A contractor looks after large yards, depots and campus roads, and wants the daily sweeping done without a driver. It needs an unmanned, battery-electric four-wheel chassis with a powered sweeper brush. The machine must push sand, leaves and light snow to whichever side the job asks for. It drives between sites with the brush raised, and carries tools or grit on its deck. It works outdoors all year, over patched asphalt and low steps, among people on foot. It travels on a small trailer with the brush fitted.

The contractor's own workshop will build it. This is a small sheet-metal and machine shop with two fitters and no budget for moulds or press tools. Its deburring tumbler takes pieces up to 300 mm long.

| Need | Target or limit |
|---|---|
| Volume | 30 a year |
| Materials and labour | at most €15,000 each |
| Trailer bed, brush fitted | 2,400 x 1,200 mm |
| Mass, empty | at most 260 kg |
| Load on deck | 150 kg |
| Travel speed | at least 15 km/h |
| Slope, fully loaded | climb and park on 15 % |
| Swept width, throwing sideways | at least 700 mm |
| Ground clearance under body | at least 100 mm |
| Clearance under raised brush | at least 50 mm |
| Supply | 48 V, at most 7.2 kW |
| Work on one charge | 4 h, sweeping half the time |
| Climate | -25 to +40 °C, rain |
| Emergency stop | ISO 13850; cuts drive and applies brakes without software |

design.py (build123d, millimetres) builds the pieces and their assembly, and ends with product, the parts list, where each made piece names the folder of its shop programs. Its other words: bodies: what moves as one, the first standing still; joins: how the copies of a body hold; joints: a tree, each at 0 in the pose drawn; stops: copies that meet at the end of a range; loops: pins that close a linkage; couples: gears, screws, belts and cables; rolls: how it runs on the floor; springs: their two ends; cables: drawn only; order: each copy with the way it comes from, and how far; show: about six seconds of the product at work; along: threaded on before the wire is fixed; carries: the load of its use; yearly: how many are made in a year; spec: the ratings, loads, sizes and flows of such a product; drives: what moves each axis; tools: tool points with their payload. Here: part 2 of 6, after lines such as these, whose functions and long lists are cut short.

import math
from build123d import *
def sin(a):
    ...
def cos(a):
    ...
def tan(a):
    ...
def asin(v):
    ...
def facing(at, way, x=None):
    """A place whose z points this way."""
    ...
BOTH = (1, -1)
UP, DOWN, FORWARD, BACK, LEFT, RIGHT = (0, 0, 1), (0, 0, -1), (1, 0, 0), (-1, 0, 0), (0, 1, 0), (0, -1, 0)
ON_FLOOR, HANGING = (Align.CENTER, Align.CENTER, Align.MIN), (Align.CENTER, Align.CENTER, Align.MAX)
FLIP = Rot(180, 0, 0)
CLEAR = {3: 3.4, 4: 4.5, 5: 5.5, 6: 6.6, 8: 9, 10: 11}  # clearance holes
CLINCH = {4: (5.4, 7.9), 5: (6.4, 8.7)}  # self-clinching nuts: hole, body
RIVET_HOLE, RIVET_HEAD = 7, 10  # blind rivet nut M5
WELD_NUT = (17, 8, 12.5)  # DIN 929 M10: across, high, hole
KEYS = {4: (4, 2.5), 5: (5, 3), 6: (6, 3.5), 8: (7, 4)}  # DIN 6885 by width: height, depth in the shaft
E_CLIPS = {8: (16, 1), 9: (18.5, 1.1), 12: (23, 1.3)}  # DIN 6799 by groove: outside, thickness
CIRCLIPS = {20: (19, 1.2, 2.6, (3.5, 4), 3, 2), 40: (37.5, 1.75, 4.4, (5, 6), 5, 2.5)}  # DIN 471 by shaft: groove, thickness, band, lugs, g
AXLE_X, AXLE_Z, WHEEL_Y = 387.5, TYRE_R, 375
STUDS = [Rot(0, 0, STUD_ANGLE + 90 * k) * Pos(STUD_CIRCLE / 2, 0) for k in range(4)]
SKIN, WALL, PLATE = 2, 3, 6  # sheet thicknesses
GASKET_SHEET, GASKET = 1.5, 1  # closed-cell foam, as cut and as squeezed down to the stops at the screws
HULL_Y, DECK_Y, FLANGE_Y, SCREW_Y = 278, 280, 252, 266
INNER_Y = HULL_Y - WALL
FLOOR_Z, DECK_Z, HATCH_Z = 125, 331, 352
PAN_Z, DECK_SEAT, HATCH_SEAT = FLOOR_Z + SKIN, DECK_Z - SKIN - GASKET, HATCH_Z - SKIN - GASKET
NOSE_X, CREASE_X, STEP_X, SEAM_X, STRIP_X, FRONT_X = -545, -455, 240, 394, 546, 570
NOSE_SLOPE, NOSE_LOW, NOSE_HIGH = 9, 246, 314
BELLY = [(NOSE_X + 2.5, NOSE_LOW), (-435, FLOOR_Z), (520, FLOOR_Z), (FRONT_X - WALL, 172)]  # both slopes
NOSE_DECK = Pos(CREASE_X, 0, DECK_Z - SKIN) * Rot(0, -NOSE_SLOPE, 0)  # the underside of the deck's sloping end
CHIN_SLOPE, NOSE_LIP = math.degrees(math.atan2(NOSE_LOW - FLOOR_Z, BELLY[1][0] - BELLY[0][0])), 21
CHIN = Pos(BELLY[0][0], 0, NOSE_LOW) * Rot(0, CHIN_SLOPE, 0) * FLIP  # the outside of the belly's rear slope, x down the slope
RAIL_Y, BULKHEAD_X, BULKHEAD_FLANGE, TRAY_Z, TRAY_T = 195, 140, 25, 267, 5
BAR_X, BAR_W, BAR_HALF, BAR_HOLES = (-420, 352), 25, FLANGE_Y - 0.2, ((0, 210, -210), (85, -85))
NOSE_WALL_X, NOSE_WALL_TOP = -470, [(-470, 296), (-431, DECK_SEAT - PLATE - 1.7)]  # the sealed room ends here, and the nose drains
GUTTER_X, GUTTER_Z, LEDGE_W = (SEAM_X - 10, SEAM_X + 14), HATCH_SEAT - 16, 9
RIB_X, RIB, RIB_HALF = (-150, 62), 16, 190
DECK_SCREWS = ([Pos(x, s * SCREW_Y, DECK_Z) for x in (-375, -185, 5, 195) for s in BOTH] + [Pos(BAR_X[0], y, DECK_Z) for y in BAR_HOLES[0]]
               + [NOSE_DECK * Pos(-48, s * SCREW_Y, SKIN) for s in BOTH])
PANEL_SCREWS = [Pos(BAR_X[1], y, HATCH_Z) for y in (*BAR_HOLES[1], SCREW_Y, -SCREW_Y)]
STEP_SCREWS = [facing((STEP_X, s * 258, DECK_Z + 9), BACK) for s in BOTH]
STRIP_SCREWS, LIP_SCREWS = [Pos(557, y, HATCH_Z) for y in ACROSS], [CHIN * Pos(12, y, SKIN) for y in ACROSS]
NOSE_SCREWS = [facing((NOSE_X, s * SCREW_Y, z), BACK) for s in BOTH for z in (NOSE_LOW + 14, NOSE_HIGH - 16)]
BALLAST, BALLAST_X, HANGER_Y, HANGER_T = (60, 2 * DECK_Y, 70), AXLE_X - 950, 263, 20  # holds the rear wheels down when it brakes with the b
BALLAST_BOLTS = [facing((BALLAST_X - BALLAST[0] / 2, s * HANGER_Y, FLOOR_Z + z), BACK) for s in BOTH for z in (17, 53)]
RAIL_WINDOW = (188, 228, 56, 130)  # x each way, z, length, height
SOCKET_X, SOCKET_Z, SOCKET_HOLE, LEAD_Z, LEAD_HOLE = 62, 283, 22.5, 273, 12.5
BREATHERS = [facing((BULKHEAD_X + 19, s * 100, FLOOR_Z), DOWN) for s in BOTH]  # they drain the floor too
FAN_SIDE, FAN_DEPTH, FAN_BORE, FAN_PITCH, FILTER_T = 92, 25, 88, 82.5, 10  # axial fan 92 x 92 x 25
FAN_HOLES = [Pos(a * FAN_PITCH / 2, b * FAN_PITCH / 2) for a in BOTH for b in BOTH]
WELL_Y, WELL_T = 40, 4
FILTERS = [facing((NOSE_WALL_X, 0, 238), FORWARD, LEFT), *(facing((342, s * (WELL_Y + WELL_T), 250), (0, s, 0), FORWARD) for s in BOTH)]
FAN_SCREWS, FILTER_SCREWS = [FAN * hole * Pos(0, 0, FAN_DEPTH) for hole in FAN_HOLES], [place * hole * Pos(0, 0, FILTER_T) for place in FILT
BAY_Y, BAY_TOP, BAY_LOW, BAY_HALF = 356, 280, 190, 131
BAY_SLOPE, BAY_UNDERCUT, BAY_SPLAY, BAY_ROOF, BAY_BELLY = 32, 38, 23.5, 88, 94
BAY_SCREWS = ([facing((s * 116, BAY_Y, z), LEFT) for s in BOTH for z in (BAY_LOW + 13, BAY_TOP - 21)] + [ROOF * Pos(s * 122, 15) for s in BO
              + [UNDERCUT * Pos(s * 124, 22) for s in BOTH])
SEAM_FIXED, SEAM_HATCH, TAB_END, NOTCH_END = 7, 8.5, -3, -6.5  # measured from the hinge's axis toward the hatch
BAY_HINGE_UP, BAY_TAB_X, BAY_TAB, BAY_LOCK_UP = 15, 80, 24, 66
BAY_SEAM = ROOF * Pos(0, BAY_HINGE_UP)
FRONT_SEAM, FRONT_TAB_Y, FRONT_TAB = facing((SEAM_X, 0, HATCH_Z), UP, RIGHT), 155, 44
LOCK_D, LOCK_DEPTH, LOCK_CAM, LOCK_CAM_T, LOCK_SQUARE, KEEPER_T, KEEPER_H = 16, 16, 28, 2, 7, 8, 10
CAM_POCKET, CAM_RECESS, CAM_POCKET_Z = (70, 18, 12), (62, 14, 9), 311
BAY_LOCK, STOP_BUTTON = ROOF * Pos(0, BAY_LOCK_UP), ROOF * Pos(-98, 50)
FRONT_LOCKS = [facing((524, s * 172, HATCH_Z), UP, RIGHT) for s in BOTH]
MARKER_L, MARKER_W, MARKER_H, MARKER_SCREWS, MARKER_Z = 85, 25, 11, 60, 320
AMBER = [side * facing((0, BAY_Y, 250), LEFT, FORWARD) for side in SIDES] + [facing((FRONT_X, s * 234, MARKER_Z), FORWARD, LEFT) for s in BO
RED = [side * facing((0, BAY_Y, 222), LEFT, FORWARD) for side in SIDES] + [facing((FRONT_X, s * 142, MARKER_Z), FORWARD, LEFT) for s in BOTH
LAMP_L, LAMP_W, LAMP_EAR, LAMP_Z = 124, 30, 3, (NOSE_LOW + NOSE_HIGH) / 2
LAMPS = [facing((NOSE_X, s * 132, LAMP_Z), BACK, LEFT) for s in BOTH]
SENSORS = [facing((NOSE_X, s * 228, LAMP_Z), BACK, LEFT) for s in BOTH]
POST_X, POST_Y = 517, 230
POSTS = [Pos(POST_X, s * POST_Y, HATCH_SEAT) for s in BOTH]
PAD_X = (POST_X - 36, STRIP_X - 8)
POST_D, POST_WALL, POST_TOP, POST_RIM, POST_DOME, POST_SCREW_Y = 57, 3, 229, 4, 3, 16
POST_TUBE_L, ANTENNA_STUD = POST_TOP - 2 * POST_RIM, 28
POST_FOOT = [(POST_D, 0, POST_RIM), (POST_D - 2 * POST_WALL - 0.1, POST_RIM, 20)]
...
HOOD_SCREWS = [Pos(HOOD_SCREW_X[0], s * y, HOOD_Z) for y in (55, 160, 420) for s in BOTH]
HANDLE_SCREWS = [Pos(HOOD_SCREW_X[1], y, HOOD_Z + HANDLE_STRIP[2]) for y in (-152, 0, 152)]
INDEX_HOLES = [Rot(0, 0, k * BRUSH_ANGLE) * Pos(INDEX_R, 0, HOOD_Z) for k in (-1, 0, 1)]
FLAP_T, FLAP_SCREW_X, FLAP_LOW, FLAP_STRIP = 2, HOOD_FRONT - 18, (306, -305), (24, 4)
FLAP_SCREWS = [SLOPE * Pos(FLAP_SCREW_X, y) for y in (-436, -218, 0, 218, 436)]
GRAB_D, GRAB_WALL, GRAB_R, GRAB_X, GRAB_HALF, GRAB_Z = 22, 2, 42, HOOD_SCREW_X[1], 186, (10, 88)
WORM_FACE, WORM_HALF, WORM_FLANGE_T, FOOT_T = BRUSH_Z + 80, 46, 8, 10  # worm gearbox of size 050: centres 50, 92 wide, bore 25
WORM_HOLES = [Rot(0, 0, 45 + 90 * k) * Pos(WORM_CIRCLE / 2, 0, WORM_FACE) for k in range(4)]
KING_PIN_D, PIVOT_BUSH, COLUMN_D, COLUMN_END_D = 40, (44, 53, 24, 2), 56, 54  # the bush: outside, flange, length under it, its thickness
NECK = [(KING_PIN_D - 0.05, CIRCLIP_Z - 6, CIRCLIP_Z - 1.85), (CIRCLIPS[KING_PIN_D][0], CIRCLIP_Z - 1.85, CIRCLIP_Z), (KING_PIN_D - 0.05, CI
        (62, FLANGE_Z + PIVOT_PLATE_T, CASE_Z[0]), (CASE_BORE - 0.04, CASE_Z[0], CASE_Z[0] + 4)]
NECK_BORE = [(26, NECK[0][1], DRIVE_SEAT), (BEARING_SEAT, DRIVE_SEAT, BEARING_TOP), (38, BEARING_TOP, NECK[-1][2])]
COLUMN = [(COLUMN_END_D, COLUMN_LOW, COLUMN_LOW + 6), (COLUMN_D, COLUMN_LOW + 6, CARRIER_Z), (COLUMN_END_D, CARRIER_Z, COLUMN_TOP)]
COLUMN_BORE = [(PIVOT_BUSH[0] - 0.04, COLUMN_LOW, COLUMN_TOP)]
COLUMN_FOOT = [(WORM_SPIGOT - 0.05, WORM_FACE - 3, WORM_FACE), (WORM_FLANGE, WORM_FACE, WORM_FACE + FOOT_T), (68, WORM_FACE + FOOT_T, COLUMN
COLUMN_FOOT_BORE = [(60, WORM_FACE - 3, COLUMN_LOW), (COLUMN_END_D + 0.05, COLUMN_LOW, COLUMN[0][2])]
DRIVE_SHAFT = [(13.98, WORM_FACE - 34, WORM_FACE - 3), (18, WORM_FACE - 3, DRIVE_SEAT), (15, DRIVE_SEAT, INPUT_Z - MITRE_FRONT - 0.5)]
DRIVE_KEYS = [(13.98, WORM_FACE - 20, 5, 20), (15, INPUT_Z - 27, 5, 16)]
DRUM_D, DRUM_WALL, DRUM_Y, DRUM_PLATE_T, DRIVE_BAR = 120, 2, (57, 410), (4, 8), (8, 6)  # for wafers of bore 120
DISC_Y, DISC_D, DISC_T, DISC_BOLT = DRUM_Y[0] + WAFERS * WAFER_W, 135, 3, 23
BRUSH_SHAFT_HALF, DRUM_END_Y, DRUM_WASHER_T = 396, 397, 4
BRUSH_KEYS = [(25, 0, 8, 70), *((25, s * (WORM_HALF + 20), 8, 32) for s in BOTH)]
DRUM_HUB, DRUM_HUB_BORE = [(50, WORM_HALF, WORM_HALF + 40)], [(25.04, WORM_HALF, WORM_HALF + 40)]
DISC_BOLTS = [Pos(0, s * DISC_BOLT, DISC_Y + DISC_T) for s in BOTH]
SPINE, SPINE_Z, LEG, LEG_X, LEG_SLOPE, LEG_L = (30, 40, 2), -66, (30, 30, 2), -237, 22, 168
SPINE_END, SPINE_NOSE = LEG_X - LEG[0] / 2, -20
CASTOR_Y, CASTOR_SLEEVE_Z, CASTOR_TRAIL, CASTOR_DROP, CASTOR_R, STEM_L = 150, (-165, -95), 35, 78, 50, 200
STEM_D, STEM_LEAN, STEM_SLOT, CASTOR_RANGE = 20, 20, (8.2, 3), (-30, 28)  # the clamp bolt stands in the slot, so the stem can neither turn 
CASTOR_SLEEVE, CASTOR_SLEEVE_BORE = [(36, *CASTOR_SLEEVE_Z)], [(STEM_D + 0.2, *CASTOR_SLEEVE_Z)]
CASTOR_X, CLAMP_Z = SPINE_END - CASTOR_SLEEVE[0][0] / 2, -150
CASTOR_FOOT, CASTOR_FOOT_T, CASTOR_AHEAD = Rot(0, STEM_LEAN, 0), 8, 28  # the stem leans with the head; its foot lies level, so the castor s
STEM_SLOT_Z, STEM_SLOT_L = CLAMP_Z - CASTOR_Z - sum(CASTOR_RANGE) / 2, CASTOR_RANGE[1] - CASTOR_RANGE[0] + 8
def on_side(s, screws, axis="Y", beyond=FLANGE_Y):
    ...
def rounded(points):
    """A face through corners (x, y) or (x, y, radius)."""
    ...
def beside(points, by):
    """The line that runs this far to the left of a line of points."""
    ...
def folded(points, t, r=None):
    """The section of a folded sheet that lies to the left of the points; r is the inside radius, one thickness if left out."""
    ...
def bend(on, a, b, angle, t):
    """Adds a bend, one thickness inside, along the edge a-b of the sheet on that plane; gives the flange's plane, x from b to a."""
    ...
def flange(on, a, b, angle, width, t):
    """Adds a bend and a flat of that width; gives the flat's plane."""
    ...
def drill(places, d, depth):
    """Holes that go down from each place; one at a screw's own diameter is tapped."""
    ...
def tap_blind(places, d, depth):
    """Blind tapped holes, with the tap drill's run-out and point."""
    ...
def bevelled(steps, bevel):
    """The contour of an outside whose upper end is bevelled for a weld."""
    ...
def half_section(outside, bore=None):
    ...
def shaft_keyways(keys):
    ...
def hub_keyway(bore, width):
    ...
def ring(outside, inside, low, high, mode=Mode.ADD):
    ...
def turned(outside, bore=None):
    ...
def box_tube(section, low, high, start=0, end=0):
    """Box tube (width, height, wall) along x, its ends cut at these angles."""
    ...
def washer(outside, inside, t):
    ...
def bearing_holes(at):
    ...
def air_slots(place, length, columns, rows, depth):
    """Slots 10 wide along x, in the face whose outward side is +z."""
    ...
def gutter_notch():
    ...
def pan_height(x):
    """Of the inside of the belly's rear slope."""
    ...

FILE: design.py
def make_belly():
    with BuildPart() as belly:
        extrude(Plane.XZ * folded(BELLY, SKIN), amount=INNER_Y, both=True)
        drill([plate * screw for plate in HEAT_PLATES for screw in HEAT_SCREWS], CLEAR[5], SKIN)
        x, inward = NOSE_WALL_X - 7, (BELLY[0][1] - BELLY[1][1], 0, BELLY[1][0] - BELLY[0][0])
        drill([facing((x, s * 220, pan_height(x)), inward) * Pos(0, 0, 1) for s in BOTH], 8, SKIN + 2)  # drains of the nose
        air_slots(CHIN * Pos(56, 0) * Rot(0, 0, 90), 80, 4, 3, SKIN)
        with BuildSketch(Plane.XY.offset(FLOOR_Z)):  # the lift's well is open below
            with Locations((sum(WELL_MOUTH) / 2, 0)):
                RectangleRounded(WELL_MOUTH[1] - WELL_MOUTH[0], 2 * WELL_Y, 1)
        extrude(amount=SKIN, mode=Mode.SUBTRACT)
        drill(BREATHERS, LEAD_HOLE, SKIN)
        drill(LIP_SCREWS, CLINCH[5][0], 2 * SKIN)
    return belly.part


def marker_holes(markers):
    drill([marker * Pos(s * MARKER_SCREWS / 2, 0) for marker in markers for s in BOTH], CLINCH[4][0], WALL)
    drill(markers, 11, WALL)


def make_front_wall():
    with BuildPart() as wall:
        extrude(Plane.XZ * folded([(FRONT_X, BELLY[3][1]), (FRONT_X, HATCH_SEAT), (STRIP_X - 8, HATCH_SEAT)], WALL), amount=INNER_Y, both=True)
        with BuildSketch(Plane.YZ.offset(FRONT_X)):
            with Locations((0, HATCH_Z)):
                RectangleRounded(PORT_W, 2 * (HATCH_Z - PORT_Z), 12)
        extrude(amount=-WELL_Y, mode=Mode.SUBTRACT)
        drill([BRUSH_SOCKET], 20.5, WALL)
        drill([BEACON_SOCKET], LEAD_HOLE, WALL)
        marker_holes(AMBER[2:] + RED[2:])
        drill(STRIP_SCREWS, RIVET_HOLE, 8)
    return wall.part


def make_rail():
    """Carries the inner bearings and a gearmotor, and the decks along its top edge"""
    pan, step = beside(BELLY, SKIN), STEP_X + SKIN + PLATE
    start = NOSE_WALL_X, pan_height(NOSE_WALL_X)
    with BuildPart() as rail:
        with BuildSketch(Plane.XZ):
            add(rounded([start, (*pan[1], 5), (*pan[2], 5), pan[3], (FRONT_X - WALL, pan[3][1] + 3), (FRONT_X - WALL, HATCH_SEAT - 9), (STRIP_X - 12, HATCH_SEAT - 9), (STRIP_X - 12, HATCH_SEAT),
                         (step, HATCH_SEAT), (step, DECK_SEAT), (NOSE_WALL_TOP[1][0], DECK_SEAT), NOSE_WALL_TOP[1], (*NOSE_WALL_TOP[0], 3)]))
            gutter_notch()
            with Locations((STEP_X + SKIN - LEDGE_W / 2, DECK_SEAT)):
                Rectangle(LEDGE_W + 0.4, 2 * WALL, mode=Mode.SUBTRACT)
            with Locations((BAR_X[0], DECK_SEAT), (BAR_X[1], HATCH_SEAT)):
                Rectangle(BAR_W + 0.4, 2 * PLATE, mode=Mode.SUBTRACT)
            for s in BOTH:
                bearing_holes((s * AXLE_X, AXLE_Z))
                with Locations((s * RAIL_WINDOW[0], RAIL_WINDOW[1])):
                    RectangleRounded(*RAIL_WINDOW[2:], 20, mode=Mode.SUBTRACT)
                with Locations((s * TENSIONER_X, sum(TENSIONER_SLOT) / 2)):
                    SlotCenterToCenter(TENSIONER_SLOT[1] - TENSIONER_SLOT[0], CLEAR[10], rotation=90, mode=Mode.SUBTRACT)
                with Locations((s * MOTOR_X, AXLE_Z - MOTOR_DROP)):
                    Circle(MOTOR_SPIGOT / 2 + 0.15, mode=Mode.SUBTRACT)
                    with Locations(*(bolt.position for bolt in MOTOR_BOLTS)):
                        Circle(CLEAR[8] / 2, mode=Mode.SUBTRACT)
            with Locations((0, SOCKET_Z + 3)):
                SlotOverall(216, 48, mode=Mode.SUBTRACT)  # for the leads to the bays
            with Locations((490, MARKER_Z - 10)):
                Circle(16, mode=Mode.SUBTRACT)
            with Locations((GPS.position.X, GROMMET_Z)):
                Circle(GROMMET_HOLE / 2, mode=Mode.SUBTRACT)  # for the satellite antenna's lead
        extrude(amount=-WALL)
    return rail.part


def make_bulkhead():
    with BuildPart() as bulkhead:
        extrude(Plane.XZ * folded([(BULKHEAD_X + BULKHEAD_FLANGE, TRAY_Z), (BULKHEAD_X, TRAY_Z), (BULKHEAD_X, PAN_Z)], WALL), amount=RAIL_Y, both=True)
        with BuildSketch(Plane.YZ.offset(BULKHEAD_X)):
            with Locations(*((y, TRAY_Z - 55) for y in (125, 0, -125))):
                SlotOverall(90, 56)
            with Locations(*((s * 170, PAN_Z) for s in BOTH)):
                Circle(8)  # water finds the drains through these
        extrude(amount=WALL, mode=Mode.SUBTRACT)
        drill(TRAY_SCREWS[:2], CLINCH[5][0], TRAY_T + WALL)
    return bulkhead.part


def make_cross_bar():
    with BuildPart() as bar:
        Box(BAR_W, 2 * BAR_HALF, PLATE, align=HANGING)
        drill([Pos(0, y) for holes in BAR_HOLES for y in holes], 5, PLATE)
    return bar.part


def make_step_bar():
    with BuildPart() as bar:
        with Locations((STEP_X + SKIN + PLATE / 2, 0, DECK_SEAT)):
            Box(PLATE, 2 * HULL_Y, HATCH_SEAT - DECK_SEAT, align=ON_FLOOR)
        chamfer(bar.edges().filter_by(Axis.X).group_by(Axis.Z)[-1], 3)
        drill(STEP_SCREWS, 5, 10)
    return bar.part


def make_lock_keeper():
    """The cam rides up a ramp of 17 degrees onto the flat, and squeezes the gasket"""
    half = [(22.5, 0), (22.5, 5 - KEEPER_H), (6, -KEEPER_H)]
    with BuildPart() as keeper:
        extrude(Plane.YZ * rounded(half + [(-y, z) for y, z in half[::-1]]), amount=KEEPER_T / 2, both=True)
    return keeper.part


def make_cam_pocket():
    """Closes the wall behind the slot of a bay's lock"""
    with BuildPart() as pocket:
        Box(*CAM_POCKET, align=HANGING)
        with BuildSketch():
            SlotOverall(*CAM_RECESS[:2])
        extrude(amount=-CAM_RECESS[2], mode=Mode.SUBTRACT)
    return pocket.part


def make_nose_wall():
    with BuildPart() as wall:
        extrude(Plane.XZ * folded([(NOSE_WALL_X, pan_height(NOSE_WALL_X - SKIN)), *NOSE_WALL_TOP], SKIN), amount=INNER_Y, both=True)
        drill([NOSE_GLAND], 20.5, SKIN)
        drill(FILTERS[:1], FAN_BORE - 4, SKIN)
        drill([FILTERS[0] * hole for hole in FAN_HOLES], CLINCH[4][0], SKIN)
    return wall.part


def make_gutter():
    """Lies under the front hatch's seam and drains through both walls"""
    back, front = GUTTER_X
    with BuildPart() as gutter:
        extrude(Plane.XZ * folded([(back, HATCH_SEAT), (back, GUTTER_Z), (front, GUTTER_Z), (front, HATCH_SEAT)], SKIN), amount=HULL_Y, both=True)
    return gutter.part


def make_step_ledge():
    """Bears the gasket under the deck's front edge"""
    with BuildPart() as ledge:
        Box(LEDGE_W, 2 * INNER_Y, WALL, align=HANGING)
    return ledge.part


def make_post_pad():
    (back, front), near = PAD_X, RAIL_Y + WALL
    with BuildPart() as pad:
        extrude(rounded([(x - POST_X, y - POST_Y) for x, y in ((back, near), (front, near), (front, FLANGE_Y), (back, FLANGE_Y))]), amount=-PLATE)
        drill([Pos(0, s * POST_SCREW_Y) for s in BOTH], CLEAR[5], PLATE)
        drill([Pos()], 9, PLATE)
    return pad.part


def make_service_cover():
    with BuildPart() as cover:
        with BuildSketch(Plane.XY.offset(HULL_Y + GASKET)):
            RectangleRounded(*SERVICE_COVER)
        extrude(amount=SKIN)
        drill(SERVICE_SCREWS, CLEAR[5], SKIN)
    return cover.part


def make_service_gasket():
    with BuildPart() as sheet:
        with BuildSketch(Plane.XY.offset(HULL_Y)):
            RectangleRounded(*SERVICE_COVER)
            RectangleRounded(SERVICE_WINDOW, SERVICE_WINDOW, 10, mode=Mode.SUBTRACT)
        extrude(amount=GASKET_SHEET)
        drill(SERVICE_SCREWS, RIVET_HEAD, GASKET + SKIN)
    return sheet.part


def make_hitch_bracket():
    """A side wall of the lift's well, which carries the lift's fixed pins"""
    pan, front, lip = beside(BELLY, SKIN), FRONT_X - WALL, HATCH_SEAT - WALL
    with BuildPart() as bracket:
        with BuildSketch(Plane.XZ.offset(-WELL_Y - WELL_T)):
            add(rounded([(WELL_ROOF[2][0], PAN_Z), (*pan[2], 5), pan[3], (front, pan[3][1] + 3), (front, lip, WALL + 0.5), (STRIP_X - 8.2, lip), (STRIP_X - 8.2, HATCH_SEAT), (GUTTER_X[1] + 0.2, HATCH_SEAT),
                         (GUTTER_X[1] + 0.2, GUTTER_Z), WELL_ROOF[0], (*WELL_ROOF[1], 2 * SKIN)]))
            with Locations(LIFT_PIN, LIFT_STOP):
                Circle(LIFT_HOLE / 2, mode=Mode.SUBTRACT)
            with Locations(ANCHOR_PIN, BALANCE_PINS[1]):
                Circle(ANCHOR_BORE[0][0] / 2, mode=Mode.SUBTRACT)
        extrude(amount=WELL_T)
        air_slots(FILTERS[1], 70, 1, 5, WELL_T)
        drill(FILTER_SCREWS[:4], 4, FILTER_T + WELL_T)
    return bracket.part


def make_well_roof():
    with BuildPart() as roof:
        extrude(Plane.XZ * folded(WELL_ROOF, SKIN), amount=WELL_Y, both=True)
        drill([WELL_GLAND], LEAD_HOLE, SKIN)
    return roof.part


def make_deck():
    tip = (NOSE_DECK * Pos(-93, 0)).position
    with BuildPart() as deck:
        extrude(Plane.XZ * folded([(tip.X, tip.Z), (CREASE_X, DECK_Z - SKIN), (STEP_X + 1.5, DECK_Z - SKIN)], SKIN), amount=DECK_Y, both=True)
        drill(DECK_SCREWS, CLEAR[5], SKIN)
        drill([GPS], LEAD_HOLE, SKIN)
    return deck.part


def make_deck_rib():
    with BuildPart() as rib:
        extrude(Plane.XZ * folded([(RIB, 0), (0, 0), (0, -RIB)], SKIN), amount=RIB_HALF, both=True)
    return rib.part


def gasket(back, front, windows, screws, posts=()):
    """A ladder of self-adhesive soft sponge on the walls, rails and cross bar; each window is a span in x and its spans in y"""
    with BuildPart() as sheet:
        with BuildSketch():
            with Locations(((back + front) / 2, 0)):
                Rectangle(front - back, 2 * (HULL_Y - 3))
            for (low, high), spans in windows:
                for near, far in spans:
                    add(rounded([(low, near, 4), (high, near, 4), (high, far, 4), (low, far, 4)]), mode=Mode.SUBTRACT)
            for post in posts:
                with Locations((post.position.X, post.position.Y)):
                    Circle(POST_D / 2 + 4)
                    Rectangle(STRIP_X - POST_X, POST_D + 8, align=(Align.MIN, Align.CENTER))
                    Circle(POST_D / 2, mode=Mode.SUBTRACT)
            with Locations(*((screw.position.X, screw.position.Y) for screw in screws)):
                Circle(RIVET_HEAD / 2, mode=Mode.SUBTRACT)
        extrude(amount=GASKET_SHEET)
    return sheet.part


BETWEEN_RAILS = ((5 - RAIL_Y, RAIL_Y - 5), (RAIL_Y + WALL + 5, FLANGE_Y), (-FLANGE_Y, -RAIL_Y - WALL - 5))


def make_deck_gasket():
    return gasket(BAR_X[0] - BAR_W / 2, STEP_X + SKIN, [((BAR_X[0] + BAR_W / 2, STEP_X + SKIN - LEDGE_W), BETWEEN_RAILS)], DECK_SCREWS[:-2])


def make_front_gasket():
    """Under the hatch its bars are only 5 wide, so that the cams can squeeze them."""
    side, well = HULL_Y - 8, WELL_Y + WELL_T + 0.5
    windows = [((STEP_X + 12, BAR_X[1] - BAR_W / 2), BETWEEN_RAILS), ((BAR_X[1] + BAR_W / 2, GUTTER_X[0] - 3), BETWEEN_RAILS), ((GUTTER_X[0] + 3, GUTTER_X[1] - 4), [(-side, side)]),
               ((GUTTER_X[1] + 1, STRIP_X - 6), [(well, side), (5 - well, well - 5), (-side, -well)]), ((POST_X, FRONT_X + 10), [(-PORT_W / 2, PORT_W / 2)])]
    return gasket(STEP_X + 4, FRONT_X - 3, windows, PANEL_SCREWS + STRIP_SCREWS, POSTS)


def hinge_notches(seam, spacing, tab):
    with Locations(*(seam * Pos(s * spacing, NOTCH_END) for s in BOTH)):
        Box(tab + 2, 20, SKIN, align=(Align.CENTER, Align.MIN, Align.MAX), mode=Mode.SUBTRACT)


def hinge_tabs(spacing, tab):
    with Locations(*((s * spacing, TAB_END) for s in BOTH)):
        Rectangle(tab, 20, align=(Align.CENTER, Align.MIN))


def make_front_panel():
    with BuildPart() as panel:
        extrude(Plane.XZ * folded([(SEAM_X + SEAM_FIXED, HATCH_Z), (STEP_X, HATCH_Z), (STEP_X, DECK_Z + 0.5)], SKIN), amount=DECK_Y, both=True)
        hinge_notches(FRONT_SEAM, FRONT_TAB_Y, FRONT_TAB)
        drill(PANEL_SCREWS + STEP_SCREWS, CLEAR[5], SKIN)
    return panel.part


def make_front_hatch():
    with BuildPart() as hatch:
        with BuildSketch(Plane(FRONT_SEAM)):
            length = STRIP_X - 1 - SEAM_X
            add(rounded([(-DECK_Y, SEAM_HATCH, 2), (DECK_Y, SEAM_HATCH, 2), (DECK_Y, length, 2), (-DECK_Y, length, 2)]))
            hinge_tabs(FRONT_TAB_Y, FRONT_TAB)
            with Locations(*((s * POST_Y, POST_X - SEAM_X + 20) for s in BOTH)):
                SlotCenterToCenter(40, POST_D + 2, rotation=90, mode=Mode.SUBTRACT)  # the posts stand on the hull
        extrude(amount=-SKIN)
        drill(FRONT_LOCKS, LOCK_D + 0.3, SKIN)
    return hatch.part


def make_front_strip():
    front, (depth, width, r) = FRONT_X + 4, STRIP_NOTCH
    notch = [(front, -width / 2, 2), (front - depth, -width / 2, r), (front - depth, width / 2, r), (front, width / 2, 2)]
    with BuildPart() as strip:
        extrude(Plane.XY.offset(HATCH_Z) * rounded([(STRIP_X, -DECK_Y, 2), (front, -DECK_Y, 4), *notch, (front, DECK_Y, 4), (STRIP_X, DECK_Y, 2)]), amount=-SKIN)
        drill(STRIP_SCREWS, CLEAR[5], SKIN)
    return strip.part


def make_nose_panel():
    back, lip = NOSE_X + SKIN, (CHIN * Pos(NOSE_LIP, 0)).position
    with BuildPart() as panel:
        extrude(Plane.XZ * folded([(lip.X, lip.Z), (back, NOSE_LOW + (BELLY[0][0] - back) * tan(CHIN_SLOPE)), (back, NOSE_HIGH)], SKIN), amount=DECK_Y, both=True)
        fillet([edge for edge in panel.edges() if abs(edge.length - SKIN) < 0.01 and not NOSE_LOW - 5 < edge.center().Z < NOSE_LOW + 5], 3)
        with BuildSketch(*(Plane(lamp) for lamp in LAMPS)):
            RectangleRounded(LAMP_L + 0.6, LAMP_W + 0.6, 6)
        extrude(amount=-SKIN, mode=Mode.SUBTRACT)
        drill(SENSORS, 18.5, SKIN)
        drill(NOSE_SCREWS + LIP_SCREWS, CLEAR[5], SKIN)
    return panel.part


def make_ballast():
    with BuildPart() as bar:
        with Locations((BALLAST_X, 0, FLOOR_Z)):
            Box(*BALLAST, align=ON_FLOOR)
        drill(BALLAST_BOLTS, CLEAR[10], BALLAST[0])
    return bar.part


def make_ballast_hanger():
    """Welded under the belly's rear slope, close to the side wall"""
    back = BALLAST_X + BALLAST[0] / 2
    slope = [(p.X, p.Z) for x in (30, 150) for p in [(CHIN * Pos(x, 0)).position]]
    with BuildPart() as hanger:
        extrude(Plane.XZ * rounded([*slope, (back, FLOOR_Z + 5), (back, FLOOR_Z + 67)]), amount=HANGER_T / 2, both=True)
        tap_blind([Pos(BALLAST[0], -HANGER_Y) * bolt for bolt in BALLAST_BOLTS[:2]], *AXLE_TAP)
    return hanger.part


# ================================================================ side bays
def bay_half(up, slope=BAY_SLOPE):
    """Half the bay's length, this far along a slope from its outer face."""
    return BAY_HALF + up * cos(slope) * tan(BAY_SPLAY)


def make_bay_shell():
    face = Plane.XZ.offset(-BAY_Y)
    top, low = (2 * SKIN * tan((90 - a) / 2) for a in (BAY_SLOPE, BAY_UNDERCUT))
    with BuildPart() as shell:
        with BuildSketch(face):
            with Locations((0, BAY_LOW + low)):
                Rectangle(2 * BAY_HALF, BAY_TOP - top - BAY_LOW - low, align=(Align.CENTER, Align.MIN))
        extrude(amount=SKIN)
        for way, z, slope, length, back in ((1, BAY_TOP - top, BAY_SLOPE, BAY_HINGE_UP + SEAM_FIXED, top), (-1, BAY_LOW + low, BAY_UNDERCUT, BAY_BELLY, low)):
            flat = bend(face, (way * BAY_HALF, z), (-way * BAY_HALF, z), 90 - slope, SKIN)
            wide = bay_half(length, slope)
            extrude(flat * rounded([(0, 0), (2 * BAY_HALF, 0), (BAY_HALF + wide, length - back), (BAY_HALF - wide, length - back)]), amount=SKIN)
        hinge_notches(BAY_SEAM, BAY_TAB_X, BAY_TAB)
        drill(BAY_SCREWS, CLEAR[5], SKIN)
        marker_holes([AMBER[0], RED[0]])
    return shell.part


def make_bay_cheek():
    """The end wall of a bay, with a flange behind the shell's face, one under its roof and one on its undercut."""
    web = Plane((BAY_HALF + SKIN * tan(BAY_SPLAY), BAY_Y - SKIN, 0), (sin(BAY_SPLAY), -cos(BAY_SPLAY), 0), (-cos(BAY_SPLAY), -sin(BAY_SPLAY), 0))
    reach = (BAY_Y - SKIN - HULL_Y - WALL * sin(BAY_SPLAY)) / cos(BAY_SPLAY)
    face_bend, roof_bend = 90 - BAY_SPLAY, 90 - asin(sin(BAY_SPLAY) * sin(BAY_SLOPE))
    edge, rise = 2 * WALL * tan(face_bend / 2), cos(BAY_SPLAY) * tan(BAY_SLOPE)
    roof_z = BAY_TOP - SKIN * tan((90 - BAY_SLOPE) / 2) - 2 * WALL * tan(roof_bend / 2) * math.hypot(1, rise)
    roof = [(a, roof_z + a * rise) for a in (reach, reach - 14, edge + 2, edge)]
    belly_bend, fall = 90 - asin(sin(BAY_SPLAY) * sin(BAY_UNDERCUT)), cos(BAY_SPLAY) * tan(BAY_UNDERCUT)
    belly_z = BAY_LOW + SKIN * tan((90 - BAY_UNDERCUT) / 2) + 2 * WALL * tan(belly_bend / 2) * math.hypot(1, fall)
    belly = [(a, belly_z - a * fall) for a in (edge, edge + 6, reach - 14, reach)]
    with BuildPart() as cheek:
        extrude(web * rounded([belly[0], belly[3], roof[0], roof[3]]), amount=WALL)
        flange(web, (edge, BAY_TOP - 12), (edge, BAY_LOW + 4), face_bend, 21, WALL)
        flange(web, roof[1], roof[2], roof_bend, 20, WALL)
        flange(web, belly[1], belly[2], belly_bend, 20, WALL)
        drill(on_side(1, BAY_SCREWS, "X", 0), CLINCH[5][0], 6)
    return cheek.part


def make_mirrored_bay_cheek():
    with BuildPart() as cheek:
        mirror(make_bay_cheek(), Plane.YZ)
    return cheek.part


def make_bay_hatch():
    low, high = bay_half(BAY_HINGE_UP + SEAM_HATCH), bay_half(BAY_ROOF)
    with BuildPart() as hatch:
        with BuildSketch(Plane(BAY_SEAM)):
            add(rounded([(-low, SEAM_HATCH, 2), (low, SEAM_HATCH, 2), (high, BAY_ROOF - BAY_HINGE_UP, 2), (-high, BAY_ROOF - BAY_HINGE_UP, 2)]))
            hinge_tabs(BAY_TAB_X, BAY_TAB)
        extrude(amount=-SKIN)
        drill([BAY_LOCK], LOCK_D + 0.3, SKIN)
        drill([STOP_BUTTON], 22.4, SKIN)  # IEC 60947-5-1 hole for a 22 mm button
    return hatch.part


# ================================================================ posts: plastic housings of the radio antennas
def make_post_tube():
    return washer(POST_D, POST_D - 2 * POST_WALL, POST_TUBE_L)


def make_post_cap():
    top = POST_CAP[-1][2]
    with BuildPart() as cap:
        revolve(half_section(POST_CAP), Axis.Z)
        with BuildSketch(Plane.XZ):
            with BuildLine():
                RadiusArc((0, top), (POST_D / 2, top - POST_DOME), POST_DOME_R)
                Polyline((POST_D / 2, top - POST_DOME), (POST_D, top - POST_DOME), (POST_D, top + 1), (0, top + 1), (0, top))
            make_face()
        revolve(axis=Axis.Z, mode=Mode.SUBTRACT)
    return cap.part


def make_post_foot():
    with BuildPart() as foot:
        revolve(half_section(POST_FOOT), Axis.Z)
        drill([Pos(0, 0, 20)], 8, 20)  # tapped for the antenna's hollow stud
        drill([Pos(0, s * POST_SCREW_Y, 20) for s in BOTH], 5, 20)
    return foot.part


# ================================================================ wheel drives
def make_half_axle():
    with BuildPart() as axle:
        revolve(half_section(AXLE), Axis.Z)
        fillet(axle.edges().filter_by(GeomType.CIRCLE).filter_by_position(Axis.Z, AXLE[-1][1], AXLE[-1][1]).sort_by(SortBy.RADIUS)[0], AXLE_FILLET)
        shaft_keyways(AXLE_KEYS)
        tap_blind([Pos(0, 0, AXLE[-1][2])], *AXLE_TAP)
    return axle.part


def make_hub():
    with BuildPart() as hub:
        revolve(half_section(HUB, HUB_BORE), Axis.Z)
        hub_keyway(25, 8)
        drill([Pos(0, 0, WHEEL_Y) * stud for stud in STUDS], 10, HUB_FLANGE)
    return hub.part


def make_shoe_post():
    with BuildPart() as post:
        revolve(half_section(SHOE_POST), Axis.Z)
        tap_blind([facing((0, 0, 0), DOWN)], *AXLE_TAP)
    return post.part


def make_chain_shoe():
    """Turned to a fresh face when it is worn"""
    return turned(SHOE, SHOE_BORE)


def make_backing_bar():
    """Lies behind the rail, and bears the moment of the chain's push on the post"""
    width, length, t = BACKING
    with BuildPart() as bar:
        with BuildSketch():
            with Locations((0, (length - width) / 2)):
                SlotOverall(length, width, rotation=90)
            Circle(CLEAR[10] / 2, mode=Mode.SUBTRACT)
        extrude(amount=-t)
    return bar.part


def make_seal_carrier():
    with BuildPart() as carrier:
        revolve(half_section(SEAL_CARRIER, SEAL_SEAT), Axis.Z)
        drill([Pos(0, 0, CARRIER_T) * hole for hole in UCF_HOLES], CLEAR[10], CARRIER_T)
    return carrier.part


# ================================================================ mounts of the electrics
def make_battery_tray():
    length, width, _ = BATTERY_SIZE
    x, y = length / 2 - 1, width / 2 - 1
    with BuildPart() as tray:
        Box(2 * x, 2 * y, SKIN, align=ON_FLOOR)
        Box(length - 60, width - 60, 3 * SKIN, mode=Mode.SUBTRACT)
        for a, b in (((x, 4 - y), (x, y - 4)), ((x - 4, y), (4 - x, y)), ((-x, y - 4), (-x, 4 - y)), ((4 - x, -y), (x - 4, -y))):
            flange(Plane.XY, a, b, 90, 20, SKIN)
    return tray.part


def make_battery_lug():
    with BuildPart() as lug:
        extrude(rounded([(-16, RAIL_Y - BATTERY_LUG_Y), (-16, -14, 10), (16, -14, 10), (16, RAIL_Y - BATTERY_LUG_Y)]), amount=-PLATE)
        drill([Pos()], 6, PLATE)
    return lug.part


def make_battery_strap():
    with BuildPart() as strap:
        with BuildSketch():
            RectangleRounded(30, 2 * BATTERY_LUG_Y + 24, 8)
        extrude(amount=STRAP_T)
        drill([Pos(0, s * BATTERY_LUG_Y, STRAP_T) for s in BOTH], CLEAR[6], STRAP_T)
    return strap.part


def make_battery_pad():
    with BuildPart() as pad:
        Box(*BATTERY_PAD, align=HANGING)
    return pad.part

def make_equipment_tray():
    with BuildPart() as tray:
        with BuildSketch(Plane.XY.offset(TRAY_Z)):
            add(rounded([(x, y, 6) for x, y in ((TRAY_X[0], -TRAY_HALF), (TRAY_X[1], -TRAY_HALF), (TRAY_X[1], TRAY_HALF), (TRAY_X[0], TRAY_HALF))]))
        extrude(amount=TRAY_T)
        drill(TRAY_SCREWS, CLEAR[5], TRAY_T)
        drill(unit_screws(*ON_TRAY), 4, EAR_T + TRAY_T)
        drill([BOARD_AT * Pos(*hole) for hole in BOARD_HOLES], 3, TRAY_T)
    return tray.part


def make_heat_plate():
    with BuildPart() as plate:
        with BuildSketch():
            RectangleRounded(*HEAT_SIZE, 6)
        extrude(amount=PLATE)
        drill(HEAT_SCREWS, 5, SKIN + PLATE)
        drill([HEAT_PLATES[0].inverse() * screw for screw in unit_screws(*ON_PLATES) if screw.position.Y > 0], 4, EAR_T + PLATE)
    return plate.part


def make_control_board():
    with BuildPart() as board:
        Box(*BOARD_SIZE, BOARD_T, align=ON_FLOOR)
        drill([Pos(*hole, BOARD_T) for hole in BOARD_HOLES], 3.2, BOARD_T)
    return board.part


# ================================================================ hitch
def make_hitch_sleeve():
    with BuildPart() as sleeve:
        revolve(half_section(SLEEVE, SLEEVE_BORE), Axis.Z)
        with BuildSketch(Plane.YZ):  # the roll pin swings in these slots
            with Locations((0, ROLL_PIN_X)):
                SlotOverall(ROLL_SLOT, ROLL_SLOT_W)
        extrude(amount=SLEEVE_D, both=True, mode=Mode.SUBTRACT)
    return sleeve.part


def make_hitch_cheek():
    """Carries the sleeve on the lift pin, and is the crank of actuator and spring"""
    (x, z), (crank_x, crank_z), (top_x, top_z), front = LIFT_PIN, CRANK_PIN, BALANCE_PINS[0], FRONT_X - 22
    stop, top = Vector(LIFT_STOP) - Vector(LIFT_PIN), LIFT_RANGE[1] + LIFT_OVERRUN
    with BuildPart() as cheek:
        with BuildSketch(Plane.XZ):
            add(rounded([(x - 20, z - 22, 22), (x + 18, z - 22, 24), (front, z + 53, 30), (front, top_z - 14, 15), (top_x + 14, top_z + 17, 15), (top_x - 16, top_z + 17, 15), (crank_x - 20, crank_z - 2, 30)]))
            with Locations(LIFT_PIN):
                Circle(30.3 / 2, mode=Mode.SUBTRACT)
            with Locations(BALANCE_PINS[0]):
                Circle(12.2 / 2, mode=Mode.SUBTRACT)
            with Locations(Pos(*CRANK_PIN) * Rot(0, 0, PULL_ANGLE) * Pos(FLOAT / 2 + 0.15, 0)):
                SlotCenterToCenter(FLOAT, 12.2, mode=Mode.SUBTRACT)  # the broom rides up over bumps in this slot
            with BuildLine(mode=Mode.PRIVATE) as swing:
                CenterArc(LIFT_PIN, stop.length, math.degrees(math.atan2(stop.Y, stop.X)) - top + 0.15, top - LIFT_RANGE[0] - 0.3)
            SlotArc(swing.edge(), 16.4, mode=Mode.SUBTRACT)  # the second lift pin stops the lift at both ends of this one
        extrude(amount=PLATE / 2, both=True)
    return cheek.part


def make_anchor_boss():
    return turned(ANCHOR_BOSS, ANCHOR_BORE)


def make_pivot_tube():
    return turned(PIVOT_TUBE, PIVOT_BORE)


def make_lift_pin():
    return turned(LIFT_PIN_STEPS)


def make_anchor_pin():
    return turned(ANCHOR_PIN_STEPS)


def make_crank_pin():
    return turned(CRANK_PIN_STEPS)


def make_roll_pin():
    return turned(ROLL_PIN_STEPS)


def make_shank():
    with BuildPart() as shank:
        revolve(Plane.XZ * rounded([(0, SHANK_X), *((d / 2, z) for d, z in bevelled(SHANK, SHANK_BEVEL)), (0, HITCH_BAR_X)]), Axis.Z)
        drill([facing((SHANK_D, 0, ROLL_PIN_X), FORWARD)], 10, 2 * SHANK_D)
    return shank.part


def make_hitch_bar():
    w, length, h = HITCH_BAR
    with BuildPart() as bar:
        with BuildSketch(Plane.XZ):
            with Locations((HITCH_BAR_X + w / 2, 0)):
                RectangleRounded(w, h, HITCH_BAR_R)
        extrude(amount=length / 2, both=True)
        drill(HITCH_BOLTS, 10, PLATE + CHANNEL_T + w)
        drill([Pos(*HITCH_PIN, h / 2)], CLEAR[10], h)
    return bar.part


# ================================================================ broom frame
def make_channel():
    back, front = CHANNEL_X
    with BuildPart() as channel:
        extrude(Plane.XZ * folded([(back, -CHANNEL_TOP), (front, -CHANNEL_TOP), (front, CHANNEL_TOP), (back, CHANNEL_TOP)], CHANNEL_T), amount=CHANNEL_HALF, both=True)
        drill(HITCH_BOLTS, CLEAR[10], PLATE + CHANNEL_T)
        drill([Pos(*HITCH_PIN, CHANNEL_TOP)], CLEAR[10], 2 * CHANNEL_TOP)
    return channel.part


def make_beam_plate():
    half, low, high = BEAM_PLATE
    with BuildPart() as plate:
        with BuildSketch(Plane.YZ.offset(BEAM_X)):
            add(rounded([(-half, low, 6), (half, low, 6), (half, CHANNEL_TOP - 2, 6), (BEAM / 2 + 8, high, 20), (-BEAM / 2 - 8, high, 20), (-half, CHANNEL_TOP - 2, 6)]))
        extrude(amount=-PLATE)
        drill(HITCH_BOLTS, CLEAR[10], PLATE)
    return plate.part


def make_beam():
    with BuildPart() as beam:
        add(box_tube((BEAM, BEAM, BEAM_WALL), 0, BEAM_L, BEAM_SLOPE, BEAM_SLOPE))
        drill([BEAM_VENT], 4.5, BEAM_WALL)
    return beam.part


def make_motor_plate():
    with BuildPart() as plate:
        with BuildSketch(Plane.XY.offset(-MOTOR_FOOT)):
            RectangleRounded(154, 112, 5)
            with Locations(*((bolt.position.X + sum(MOTOR_SLIDE) / 2, bolt.position.Y) for bolt in FOOT_BOLTS)):
                SlotCenterToCenter(MOTOR_SLIDE[1] - MOTOR_SLIDE[0], CLEAR[6], mode=Mode.SUBTRACT)  # the motor slides to tension the chain
        extrude(amount=-MOTOR_PLATE_T)
    return plate.part


CASE_SIDE_SCREWS = [PIVOT.inverse() * INPUT * screw * Pos(0, 0, CASE / 2 - INPUT_END) for screw in INPUT_SCREWS]
CASE_TOP_SCREWS = [bolt * Pos(0, 0, -LID_T) for bolt in LID_BOLTS]


def make_bevel_case():
    with BuildPart() as case:
        with BuildSketch(Plane.XY.offset(CASE_Z[0])):
            Rectangle(CASE, CASE)
            Circle(CASE_BORE / 2, mode=Mode.SUBTRACT)
        extrude(amount=CASE_Z[1] - CASE_Z[0])
        drill([facing((0, CASE / 2, INPUT_Z), LEFT)], INPUT_BORE, INPUT_BORE_DEPTH)
        tap_blind(CASE_SIDE_SCREWS + CASE_TOP_SCREWS, *CASE_TAP)
    return case.part


def make_case_lid():
    with BuildPart() as lid:
        with BuildSketch(Plane.XY.offset(CASE_Z[1])):
            RectangleRounded(CASE, CASE, 4)
        extrude(amount=LID_T)
        drill(LID_BOLTS, CLEAR[6], LID_T)
    return lid.part


def make_neck():
    return turned(NECK, NECK_BORE)


def make_neck_flange():
    with BuildPart() as plate:
        with BuildSketch(Plane.XY.offset(FLANGE_Z)):
            RectangleRounded(*FLANGE_SIZE, 8)
            Circle(NECK[3][0] / 2 + 0.2, mode=Mode.SUBTRACT)
        extrude(amount=PIVOT_PLATE_T)
        drill(FLANGE_BOLTS, CLEAR[8], PIVOT_PLATE_T)
    return plate.part


def make_pivot_plate():
    x, y = FLANGE_SIZE[0] / 2, FLANGE_SIZE[1] / 2
    with BuildPart() as plate:
        with BuildSketch(Plane.XY.offset(PLATE_Z)):
            add(rounded([(-x, -y, 8), (x + 8, -y, 20), (INDEX_R + 20, -18, 8), (INDEX_R + 20, 18, 8), (x + 8, y, 20), (-x, y, 8)]))
            Circle(KING_PIN_D / 2 + 0.3, mode=Mode.SUBTRACT)
            with BuildLine(mode=Mode.PRIVATE) as swing:
                CenterArc((0, 0), STOP_R, -ANGLE_LIMIT + 0.25, 2 * ANGLE_LIMIT - 0.5)
            SlotArc(swing.edge(), STOP_PIN[0] + 0.6, mode=Mode.SUBTRACT)  # ends the head's swing
            with Locations((INDEX_R, 0)):
                Circle(INDEX_HOLE / 2, mode=Mode.SUBTRACT)
        extrude(amount=PIVOT_PLATE_T)
        drill(FLANGE_BOLTS, 8, 2 * PIVOT_PLATE_T)
    return plate.part


def make_thrust_washer():
    return washer(96, COLUMN_END_D + 0.5, THRUST_T)


def make_index_box():
    w, h, wall, length = INDEX_BOX
    with BuildPart() as box:
        add(box_tube((w, h, wall), -length / 2, length / 2))
        drill([Pos(0, 0, h / 2)], INDEX_BOX_HOLES[0], wall)
        drill([facing((0, 0, -h / 2), DOWN)], INDEX_BOX_HOLES[1], wall)
    return box.part


def make_index_web():
    return box_tube(INDEX_WEB, CASE / 2, INDEX_R - INDEX_BOX[0] / 2)


def make_index_pin():
    return turned(INDEX_PIN)


def make_index_handle():
    with BuildPart() as handle:
        revolve(half_section(INDEX_HANDLE), Axis.Z)
        drill([facing((6, 0, 0), FORWARD)], HANDLE_THREAD, 12)
    return handle.part


def make_index_spring():
    return washer(INDEX_SPRING[0], INDEX_SPRING[0] - 2 * INDEX_SPRING[1], INDEX_SPRING[2])


# ================================================================ brush drive
def make_input_housing():
    with BuildPart() as housing:
        revolve(half_section(INPUT_HOUSING, INPUT_HOUSING_BORE), Axis.Z)
        drill(INPUT_SCREWS, CLEAR[6], INPUT_END)
    return housing.part


def make_input_shaft():
    with BuildPart() as shaft:
        revolve(half_section(INPUT_SHAFT), Axis.Z)
        shaft_keyways(INPUT_KEYS)
        tap_blind([Pos(0, 0, INPUT_SHAFT[-1][2]), facing((0, 0, INPUT_SHAFT[0][1]), DOWN)], *END_TAP)
    return shaft.part


def make_drive_shaft():
    with BuildPart() as shaft:
        revolve(half_section(DRIVE_SHAFT), Axis.Z)
        shaft_keyways(DRIVE_KEYS)
        tap_blind([Pos(0, 0, DRIVE_SHAFT[-1][2])], *END_TAP)
    return shaft.part


def make_idler_plate():
    face, t = Plane.XZ.offset(-INPUT_END), IDLER_PLATE_T
    low, high = (Vector(GUARD_EDGE[0]) + GUARD_ALONG * s - GUARD_OUT * (2 * t - SKIN) for s in (8, 110))
    with BuildPart() as plate:
        extrude(face * rounded([(352, 72, 10), (440, 72, 10), (low.X, low.Y), (high.X, high.Y), (332, 200, 14), (298, 153, 14), (314, 92, 10)]), amount=t)
        flange(face, low, high, -90, 28, t)
        drill([INPUT * Pos(0, 0, INPUT_END)], IDLER_PILOT + 0.2, t)
        drill([INPUT * screw for screw in INPUT_SCREWS], CLEAR[6], t)
        drill([LEVER * Pos(0, 0, INPUT_END)], 12.2, t)
        drill([SPRING_ANCHOR * Pos(0, 0, INPUT_END)], 10.2, t)
        drill(GUARD_BOLTS, 6, SKIN + t)
    return plate.part


def make_guard():
    with BuildPart() as guard:
        with BuildSketch(GUARD_SIDE):
            add(rounded([(70, GUARD_LOW, 70), (450, GUARD_LOW, 15), *GUARD_EDGE, (34, 120, 70)]))
            with Locations(LEVER_PIVOT):
                Circle(12.3 / 2, mode=Mode.SUBTRACT)
            with BuildLine(mode=Mode.PRIVATE) as swing:
                CenterArc(LEVER_PIVOT, LEVER_ROD_R, 90 + LEVER_LEAN + 2.5, LEVER_SWING - 5)
            SlotArc(swing.edge(), 12, mode=Mode.SUBTRACT)  # the lever's rod stops at both ends of this slot
        extrude(amount=SKIN)
        for k, (a, b) in enumerate(zip(GUARD_EDGE, GUARD_EDGE[1:])):
            way, length = (Vector(b) - Vector(a)).normalized(), (Vector(b) - Vector(a)).length
            rim = flange(GUARD_SIDE, Vector(a) + way * 0.5, Vector(b) - way * 0.5, 90, GUARD_DEPTH, SKIN)
            if k == 2:  # the long edge has a stiffening lip
                flange(rim, (length - 5, GUARD_DEPTH), (4, GUARD_DEPTH), 90, 10, SKIN)
        drill([*GUARD_BOLTS, STAY_BOLT], CLEAR[6], SKIN)
    return guard.part


def make_guard_stay():
    x, y, z = STAY_BOLT.position
    with BuildPart() as stay:
        extrude(Plane.YZ.offset(x) * folded([(BEAM / 2, STAY_Z), (y - SKIN, STAY_Z), (y - SKIN, z + 14)], PLATE), amount=13, both=True)
        drill([STAY_BOLT], 6, SKIN + PLATE)
    return stay.part


def lever_bar(length, width, holes):
    with BuildPart() as bar:
        with BuildSketch():
            with Locations((length / 2, 0)):
                SlotCenterToCenter(length, width)
            Circle(14)
        extrude(amount=ARM_T)
        for r, d in ((0, 12.2), (LEVER_ROD_R, 8.2), *holes):
            drill([Pos(r, 0, ARM_T)], d, ARM_T)
    return bar.part


def make_lever():
    return lever_bar(LEVER_L - LEVER_W / 2, LEVER_W, [])


def make_idler_arm():
    return lever_bar(IDLER_R, 24, [(IDLER_R, 10.2)])


def make_lever_shaft():
    return turned(LEVER_SHAFT)


def make_lever_rod():
    with BuildPart() as rod:
        Cylinder(LEVER_ROD[0] / 2, LEVER_ROD[1], align=ON_FLOOR)
    return rod.part


def make_idler_pin():
    return turned(IDLER_PIN)


def make_spring_pin():
    return turned(SPRING_PIN)


# ================================================================ broom head
def make_column():
    return turned(COLUMN, COLUMN_BORE)


def make_column_foot():
    with BuildPart() as foot:
        revolve(half_section(COLUMN_FOOT, COLUMN_FOOT_BORE), Axis.Z)
        drill([hole * FLIP for hole in WORM_HOLES], 6, FOOT_T)
    return foot.part


def make_hood_carrier():
    (back, front), w = HOOD_SCREW_X, 13
    half = [(back - w, 434, 8), (back + w, 434, 8), (back + w, 180, 40), (10, 60, 30), (front - w, 48, 20), (front - w, 166, 8), (front + w, 166, 8)]
    with BuildPart() as carrier:
        with BuildSketch(Plane.XY.offset(CARRIER_Z)):
            add(rounded(half + [(x, -y, r) for x, y, r in half[::-1]]))
            Circle(COLUMN_END_D / 2 + 0.15, mode=Mode.SUBTRACT)
        extrude(amount=HOOD_CARRIER_T)
        drill(HOOD_SCREWS + HANDLE_SCREWS, 8, HOOD_Z - CARRIER_Z + HANDLE_STRIP[2])
        drill(INDEX_HOLES, INDEX_HOLE + 0.3, HOOD_Z - CARRIER_Z)
        drill([Pos(STOP_R, 0, HOOD_Z)], STOP_PIN[0] + 0.2, HOOD_Z - CARRIER_Z)
    return carrier.part


def make_stop_pin():
    with BuildPart() as pin:
        Cylinder(STOP_PIN[0] / 2, STOP_PIN[1], align=ON_FLOOR)
    return pin.part


def make_spine():
    with BuildPart() as spine:
        add(box_tube(SPINE, SPINE_END, SPINE_NOSE))
        Cylinder(COLUMN_D / 2, 2 * SPINE[1], mode=Mode.SUBTRACT)  # notched to the column
    return spine.part


def make_leg():
    return box_tube(LEG, 0, LEG_L, start=-LEG_SLOPE)


def make_castor_sleeve():
    with BuildPart() as sleeve:
        revolve(half_section(CASTOR_SLEEVE, CASTOR_SLEEVE_BORE), Axis.Z)
        drill([facing((0, CASTOR_SLEEVE[0][0] / 2, CLAMP_Z), LEFT)], 8, 16)
    return sleeve.part


def make_castor_stem():
    """It has a slot on each side, and so serves left and right."""
    with BuildPart() as stem:
        with Locations((0, 0, STEM_L)):
            Cylinder(STEM_D / 2, STEM_L + STEM_D, align=HANGING)
        split(bisect_by=Plane(CASTOR_FOOT))
        with BuildSketch(*(Plane((0, s * (STEM_D / 2 - STEM_SLOT[1]), STEM_SLOT_Z), UP, (0, s, 0)) for s in BOTH)):
            SlotOverall(STEM_SLOT_L, STEM_SLOT[0])
        extrude(amount=STEM_SLOT[1] + 1, mode=Mode.SUBTRACT)
    return stem.part


def make_castor_foot():
    with BuildPart() as foot:
        with BuildSketch():
            with Locations((CASTOR_AHEAD / 2 + 2, 0)):
                SlotCenterToCenter(CASTOR_AHEAD - 4, 40)
            with Locations((CASTOR_AHEAD, 0)):
                Circle(12.5 / 2, mode=Mode.SUBTRACT)
        extrude(amount=-CASTOR_FOOT_T)
    return foot.part


def make_hood():
    lip = (SLOPE * Pos(HOOD_FRONT, 0)).position
    skirt = facing((SKIRT_END[0], 0, SKIRT_END[1]), (SKIRT_END[1] - HOOD_Z, 0, HOOD_BACK - SKIRT_END[0]), RIGHT)
    with BuildPart() as hood:
        extrude(Plane.XZ * folded([(lip.X, lip.Z), (HOOD_CREASE, HOOD_Z), (HOOD_BACK, HOOD_Z), SKIRT_END], HOOD_T, 3), amount=HOOD_HALF, both=True)
        corners = [e for e in hood.edges() if abs(e.length - HOOD_T) < 0.01 and e.center().Z < SKIRT_END[1] + 2]
        fillet(corners, 25)
        with BuildSketch(Plane(skirt)):
            RectangleRounded(SPINE[0] + 10, 276, 6)  # the castors' spine passes here
        extrude(amount=-HOOD_T, mode=Mode.SUBTRACT)
        drill([Pos(0, 0, HOOD_Z)], COLUMN_D + 12, HOOD_T)
        drill([Pos(STOP_R, 0, HOOD_Z)], STOP_PIN[0] + 8, HOOD_T)
        drill(INDEX_HOLES, INDEX_HOLE + 1, HOOD_T)
        drill(HOOD_SCREWS + FLAP_SCREWS, CLEAR[8], HOOD_T)
        drill(HANDLE_SCREWS, CLEAR[8], HANDLE_STRIP[2] + HOOD_T)
        drill([Pos(GRAB_X, s * GRAB_HALF, HOOD_Z) for s in BOTH], GRAB_D + 0.4, HOOD_T)
    return hood.part


def make_grab_handle():
    low, high = GRAB_Z
    with BuildPart() as handle:
        with BuildLine() as path:
            FilletPolyline((0, -GRAB_HALF, low), (0, -GRAB_HALF, high), (0, GRAB_HALF, high), (0, GRAB_HALF, low), radius=GRAB_R)
        with BuildSketch(Plane.XY.offset(low)):
            with Locations((0, -GRAB_HALF)):
                Circle(GRAB_D / 2)
                Circle(GRAB_D / 2 - GRAB_WALL, mode=Mode.SUBTRACT)
        sweep(path=path.line)
    return handle.part


def make_handle_strip():
    width, length, t = HANDLE_STRIP
    with BuildPart() as strip:
        with BuildSketch(Plane.XY.offset(HOOD_Z)):
            with Locations((GRAB_X, 0)):
                RectangleRounded(width, length, 8)
            with Locations(*((GRAB_X, s * GRAB_HALF) for s in BOTH)):
                Circle(GRAB_D / 2 + 0.2, mode=Mode.SUBTRACT)
        extrude(amount=t)
        drill(HANDLE_SCREWS, CLEAR[8], t)
    return strip.part


def make_flap():
    knee, top = ((SLOPE * Pos(x, 0, -HOOD_T)).position for x in (HOOD_FRONT + 14, FLAP_SCREW_X - 16))
    with BuildPart() as flap:
        extrude(Plane.XZ * folded([FLAP_LOW, (knee.X, knee.Z), (top.X, top.Z)], FLAP_T, 25), amount=HOOD_HALF, both=True)
        drill(FLAP_SCREWS, CLEAR[8], HOOD_T + FLAP_T)
    return flap.part


def make_flap_strip():
    with BuildPart() as strip:
        Box(FLAP_STRIP[0], 2 * HOOD_HALF - 20, FLAP_STRIP[1], align=HANGING)
        drill([Pos(0, screw.position.Y) for screw in FLAP_SCREWS], CLEAR[8], FLAP_STRIP[1])
    return strip.part


def make_brush_shaft():
    with BuildPart() as shaft:
        Cylinder(12.5, 2 * BRUSH_SHAFT_HALF)
        shaft_keyways(BRUSH_KEYS)
        tap_blind([facing((0, 0, s * BRUSH_SHAFT_HALF), (0, 0, s)) for s in BOTH], *AXLE_TAP)
    return shaft.part


def make_drum_tube():
    return washer(DRUM_D, DRUM_D - 2 * DRUM_WALL, DRUM_Y[1] - DRUM_Y[0])


def make_drum_hub():
    with BuildPart() as hub:
        revolve(half_section(DRUM_HUB, DRUM_HUB_BORE), Axis.Z)
        hub_keyway(25, 8)
    return hub.part


def make_drum_flange():
    return washer(146, DRUM_HUB[0][0] + 0.3, DRUM_PLATE_T[0])


def make_drum_end():
    with BuildPart() as plate:
        ring(DRUM_D - 2 * DRUM_WALL - 0.4, 25.3, -DRUM_PLATE_T[1], 0)
        drill([Pos(0, s * DISC_BOLT) for s in BOTH], 8, DRUM_PLATE_T[1])
    return plate.part


def make_drive_bar():
    with BuildPart() as bar:
        Box(DRIVE_BAR[1], DRIVE_BAR[0], DRUM_Y[1] - DRUM_Y[0], align=(Align.MIN, Align.CENTER, Align.MIN))
    return bar.part


def make_end_disc():
    with BuildPart() as disc:
        with BuildSketch(Plane.XY.offset(DISC_Y)):
            Circle(DISC_D / 2)
        extrude(amount=DISC_T)
        drill(DISC_BOLTS, CLEAR[8], DISC_T)
    return disc.part


# ================================================================ standard parts
HEADS = {"ISO4762": {3: (5.5, 3, 2.5), 4: (7, 4, 3), 5: (8.5, 5, 4), 6: (10, 6, 5), 8: (13, 8, 6)},  # across, high, key
         "ISO7380": {3: (5.7, 1.65, 2), 4: (7.6, 2.2, 2.5), 5: (9.5, 2.75, 3), 6: (10.5, 3.3, 4), 8: (14, 4.4, 5)},
         "ISO4017": {6: (10, 4, 0), 8: (13, 5.3, 0), 10: (16, 6.4, 0)}}


def hexagon(across, low, high, mode=Mode.ADD):
    corners = [(across / math.sqrt(3) * cos(60 * k), across / math.sqrt(3) * sin(60 * k)) for k in range(6)]
    extrude(Plane.XY.offset(low) * rounded(corners), amount=high - low, mode=mode)


def make_screw(standard, d, length):
    across, high, key = HEADS[standard][d]
    head = {"ISO4762": [(across / 2, 0), (across / 2, high - 0.4), (across / 2 - 0.4, high), (0, high)], "ISO4017": [(0, 0)],
            "ISO7380": [(across / 2, 0), (across / 2, 0.15 * high), (0.4 * across, 0.65 * high), (0.24 * across, high), (0, high)]}[standard]
    with BuildPart() as screw:
        revolve(Plane.XZ * rounded([(0, -length), (d / 2 - 0.5, -length), (d / 2, 0.5 - length), (d / 2, 0), *head]), Axis.Z)
        if key:
            hexagon(key, 0.45 * high, high, Mode.SUBTRACT)
        else:
            hexagon(across, 0, high)
    return screw.part


def make_set_screw(d, length):
    with BuildPart() as screw:
        revolve(Plane.XZ * rounded([(0, -length), (d / 2 - 0.6, -length), (d / 2, 0.6 - length), (d / 2, 0), (0, 0)]), Axis.Z)
        hexagon(d / 2, -d / 2, 0, Mode.SUBTRACT)
    return screw.part


def make_nut(d, across, high, collar=0):
    with BuildPart() as nut:
        hexagon(across, 0, high)
        if collar:
            Cone(0.5 * across, 0.4 * across, high + collar, align=ON_FLOOR)
        Cylinder(d / 2, 60, mode=Mode.SUBTRACT)
    return nut.part


def make_clinch_nut(d):
    with BuildPart() as nut:
        ring(CLINCH[d][1], d, 0, 2)
        ring(CLINCH[d][0], d, -0.9, 0)
    return nut.part


def make_weld_nut():
    with BuildPart() as nut:
        hexagon(WELD_NUT[0], 0, WELD_NUT[1])
        ring(WELD_NUT[2] - 0.1, 10, -1.1, 0)
        Cylinder(5, 30, mode=Mode.SUBTRACT)
    return nut.part


def make_rivet_nut():
    """Its head is the stop that sets the gasket's squeeze; the collar that setting folds up behind the sheet is left off"""
    with BuildPart() as nut:
        ring(RIVET_HEAD, 5.6, 0, GASKET)
        ring(RIVET_HOLE, 5.6, -6.5, 0)
        ring(RIVET_HOLE, 5, -12, -6.5)
    return nut.part


def make_e_clip(groove):
    outside, t = E_CLIPS[groove]
    with BuildPart() as clip:
        ring(outside, groove, 0, t)
        Box(outside, 0.85 * groove, 3 * t, align=(Align.MIN, Align.CENTER, Align.CENTER), mode=Mode.SUBTRACT)
    return clip.part


def make_circlip(shaft):
    """DIN 471, sitting on its groove's floor."""
    groove, t, band, lug, gap, hole = CIRCLIPS[shaft]
    inner = groove / 2
    with BuildPart() as clip:
        with BuildSketch() as outline:
            with Locations((0, 0.2 * band)):
                Circle(inner + 0.8 * band)  # off centre: the ring thins toward its lugs
            with Locations((0, -0.6 * inner)):
                Rectangle(gap + 2 * lug[0], inner + lug[1], align=(Align.CENTER, Align.MAX))
            Circle(inner + lug[1], mode=Mode.INTERSECT)
            Circle(inner, mode=Mode.SUBTRACT)
            Rectangle(gap, 2 * inner, align=(Align.CENTER, Align.MAX), mode=Mode.SUBTRACT)
            fillet(outline.vertices(), 0.7)
            with Locations(*((s * (gap + lug[0]) / 2, -inner - lug[1] / 2) for s in BOTH)):
                Circle(hole / 2, mode=Mode.SUBTRACT)  # for the pliers
        extrude(amount=t)
    return clip.part


def make_key(width, length):
    with BuildPart() as key:
        with BuildSketch():
            SlotOverall(length, width)
        extrude(amount=KEYS[width][0])
    return key.part
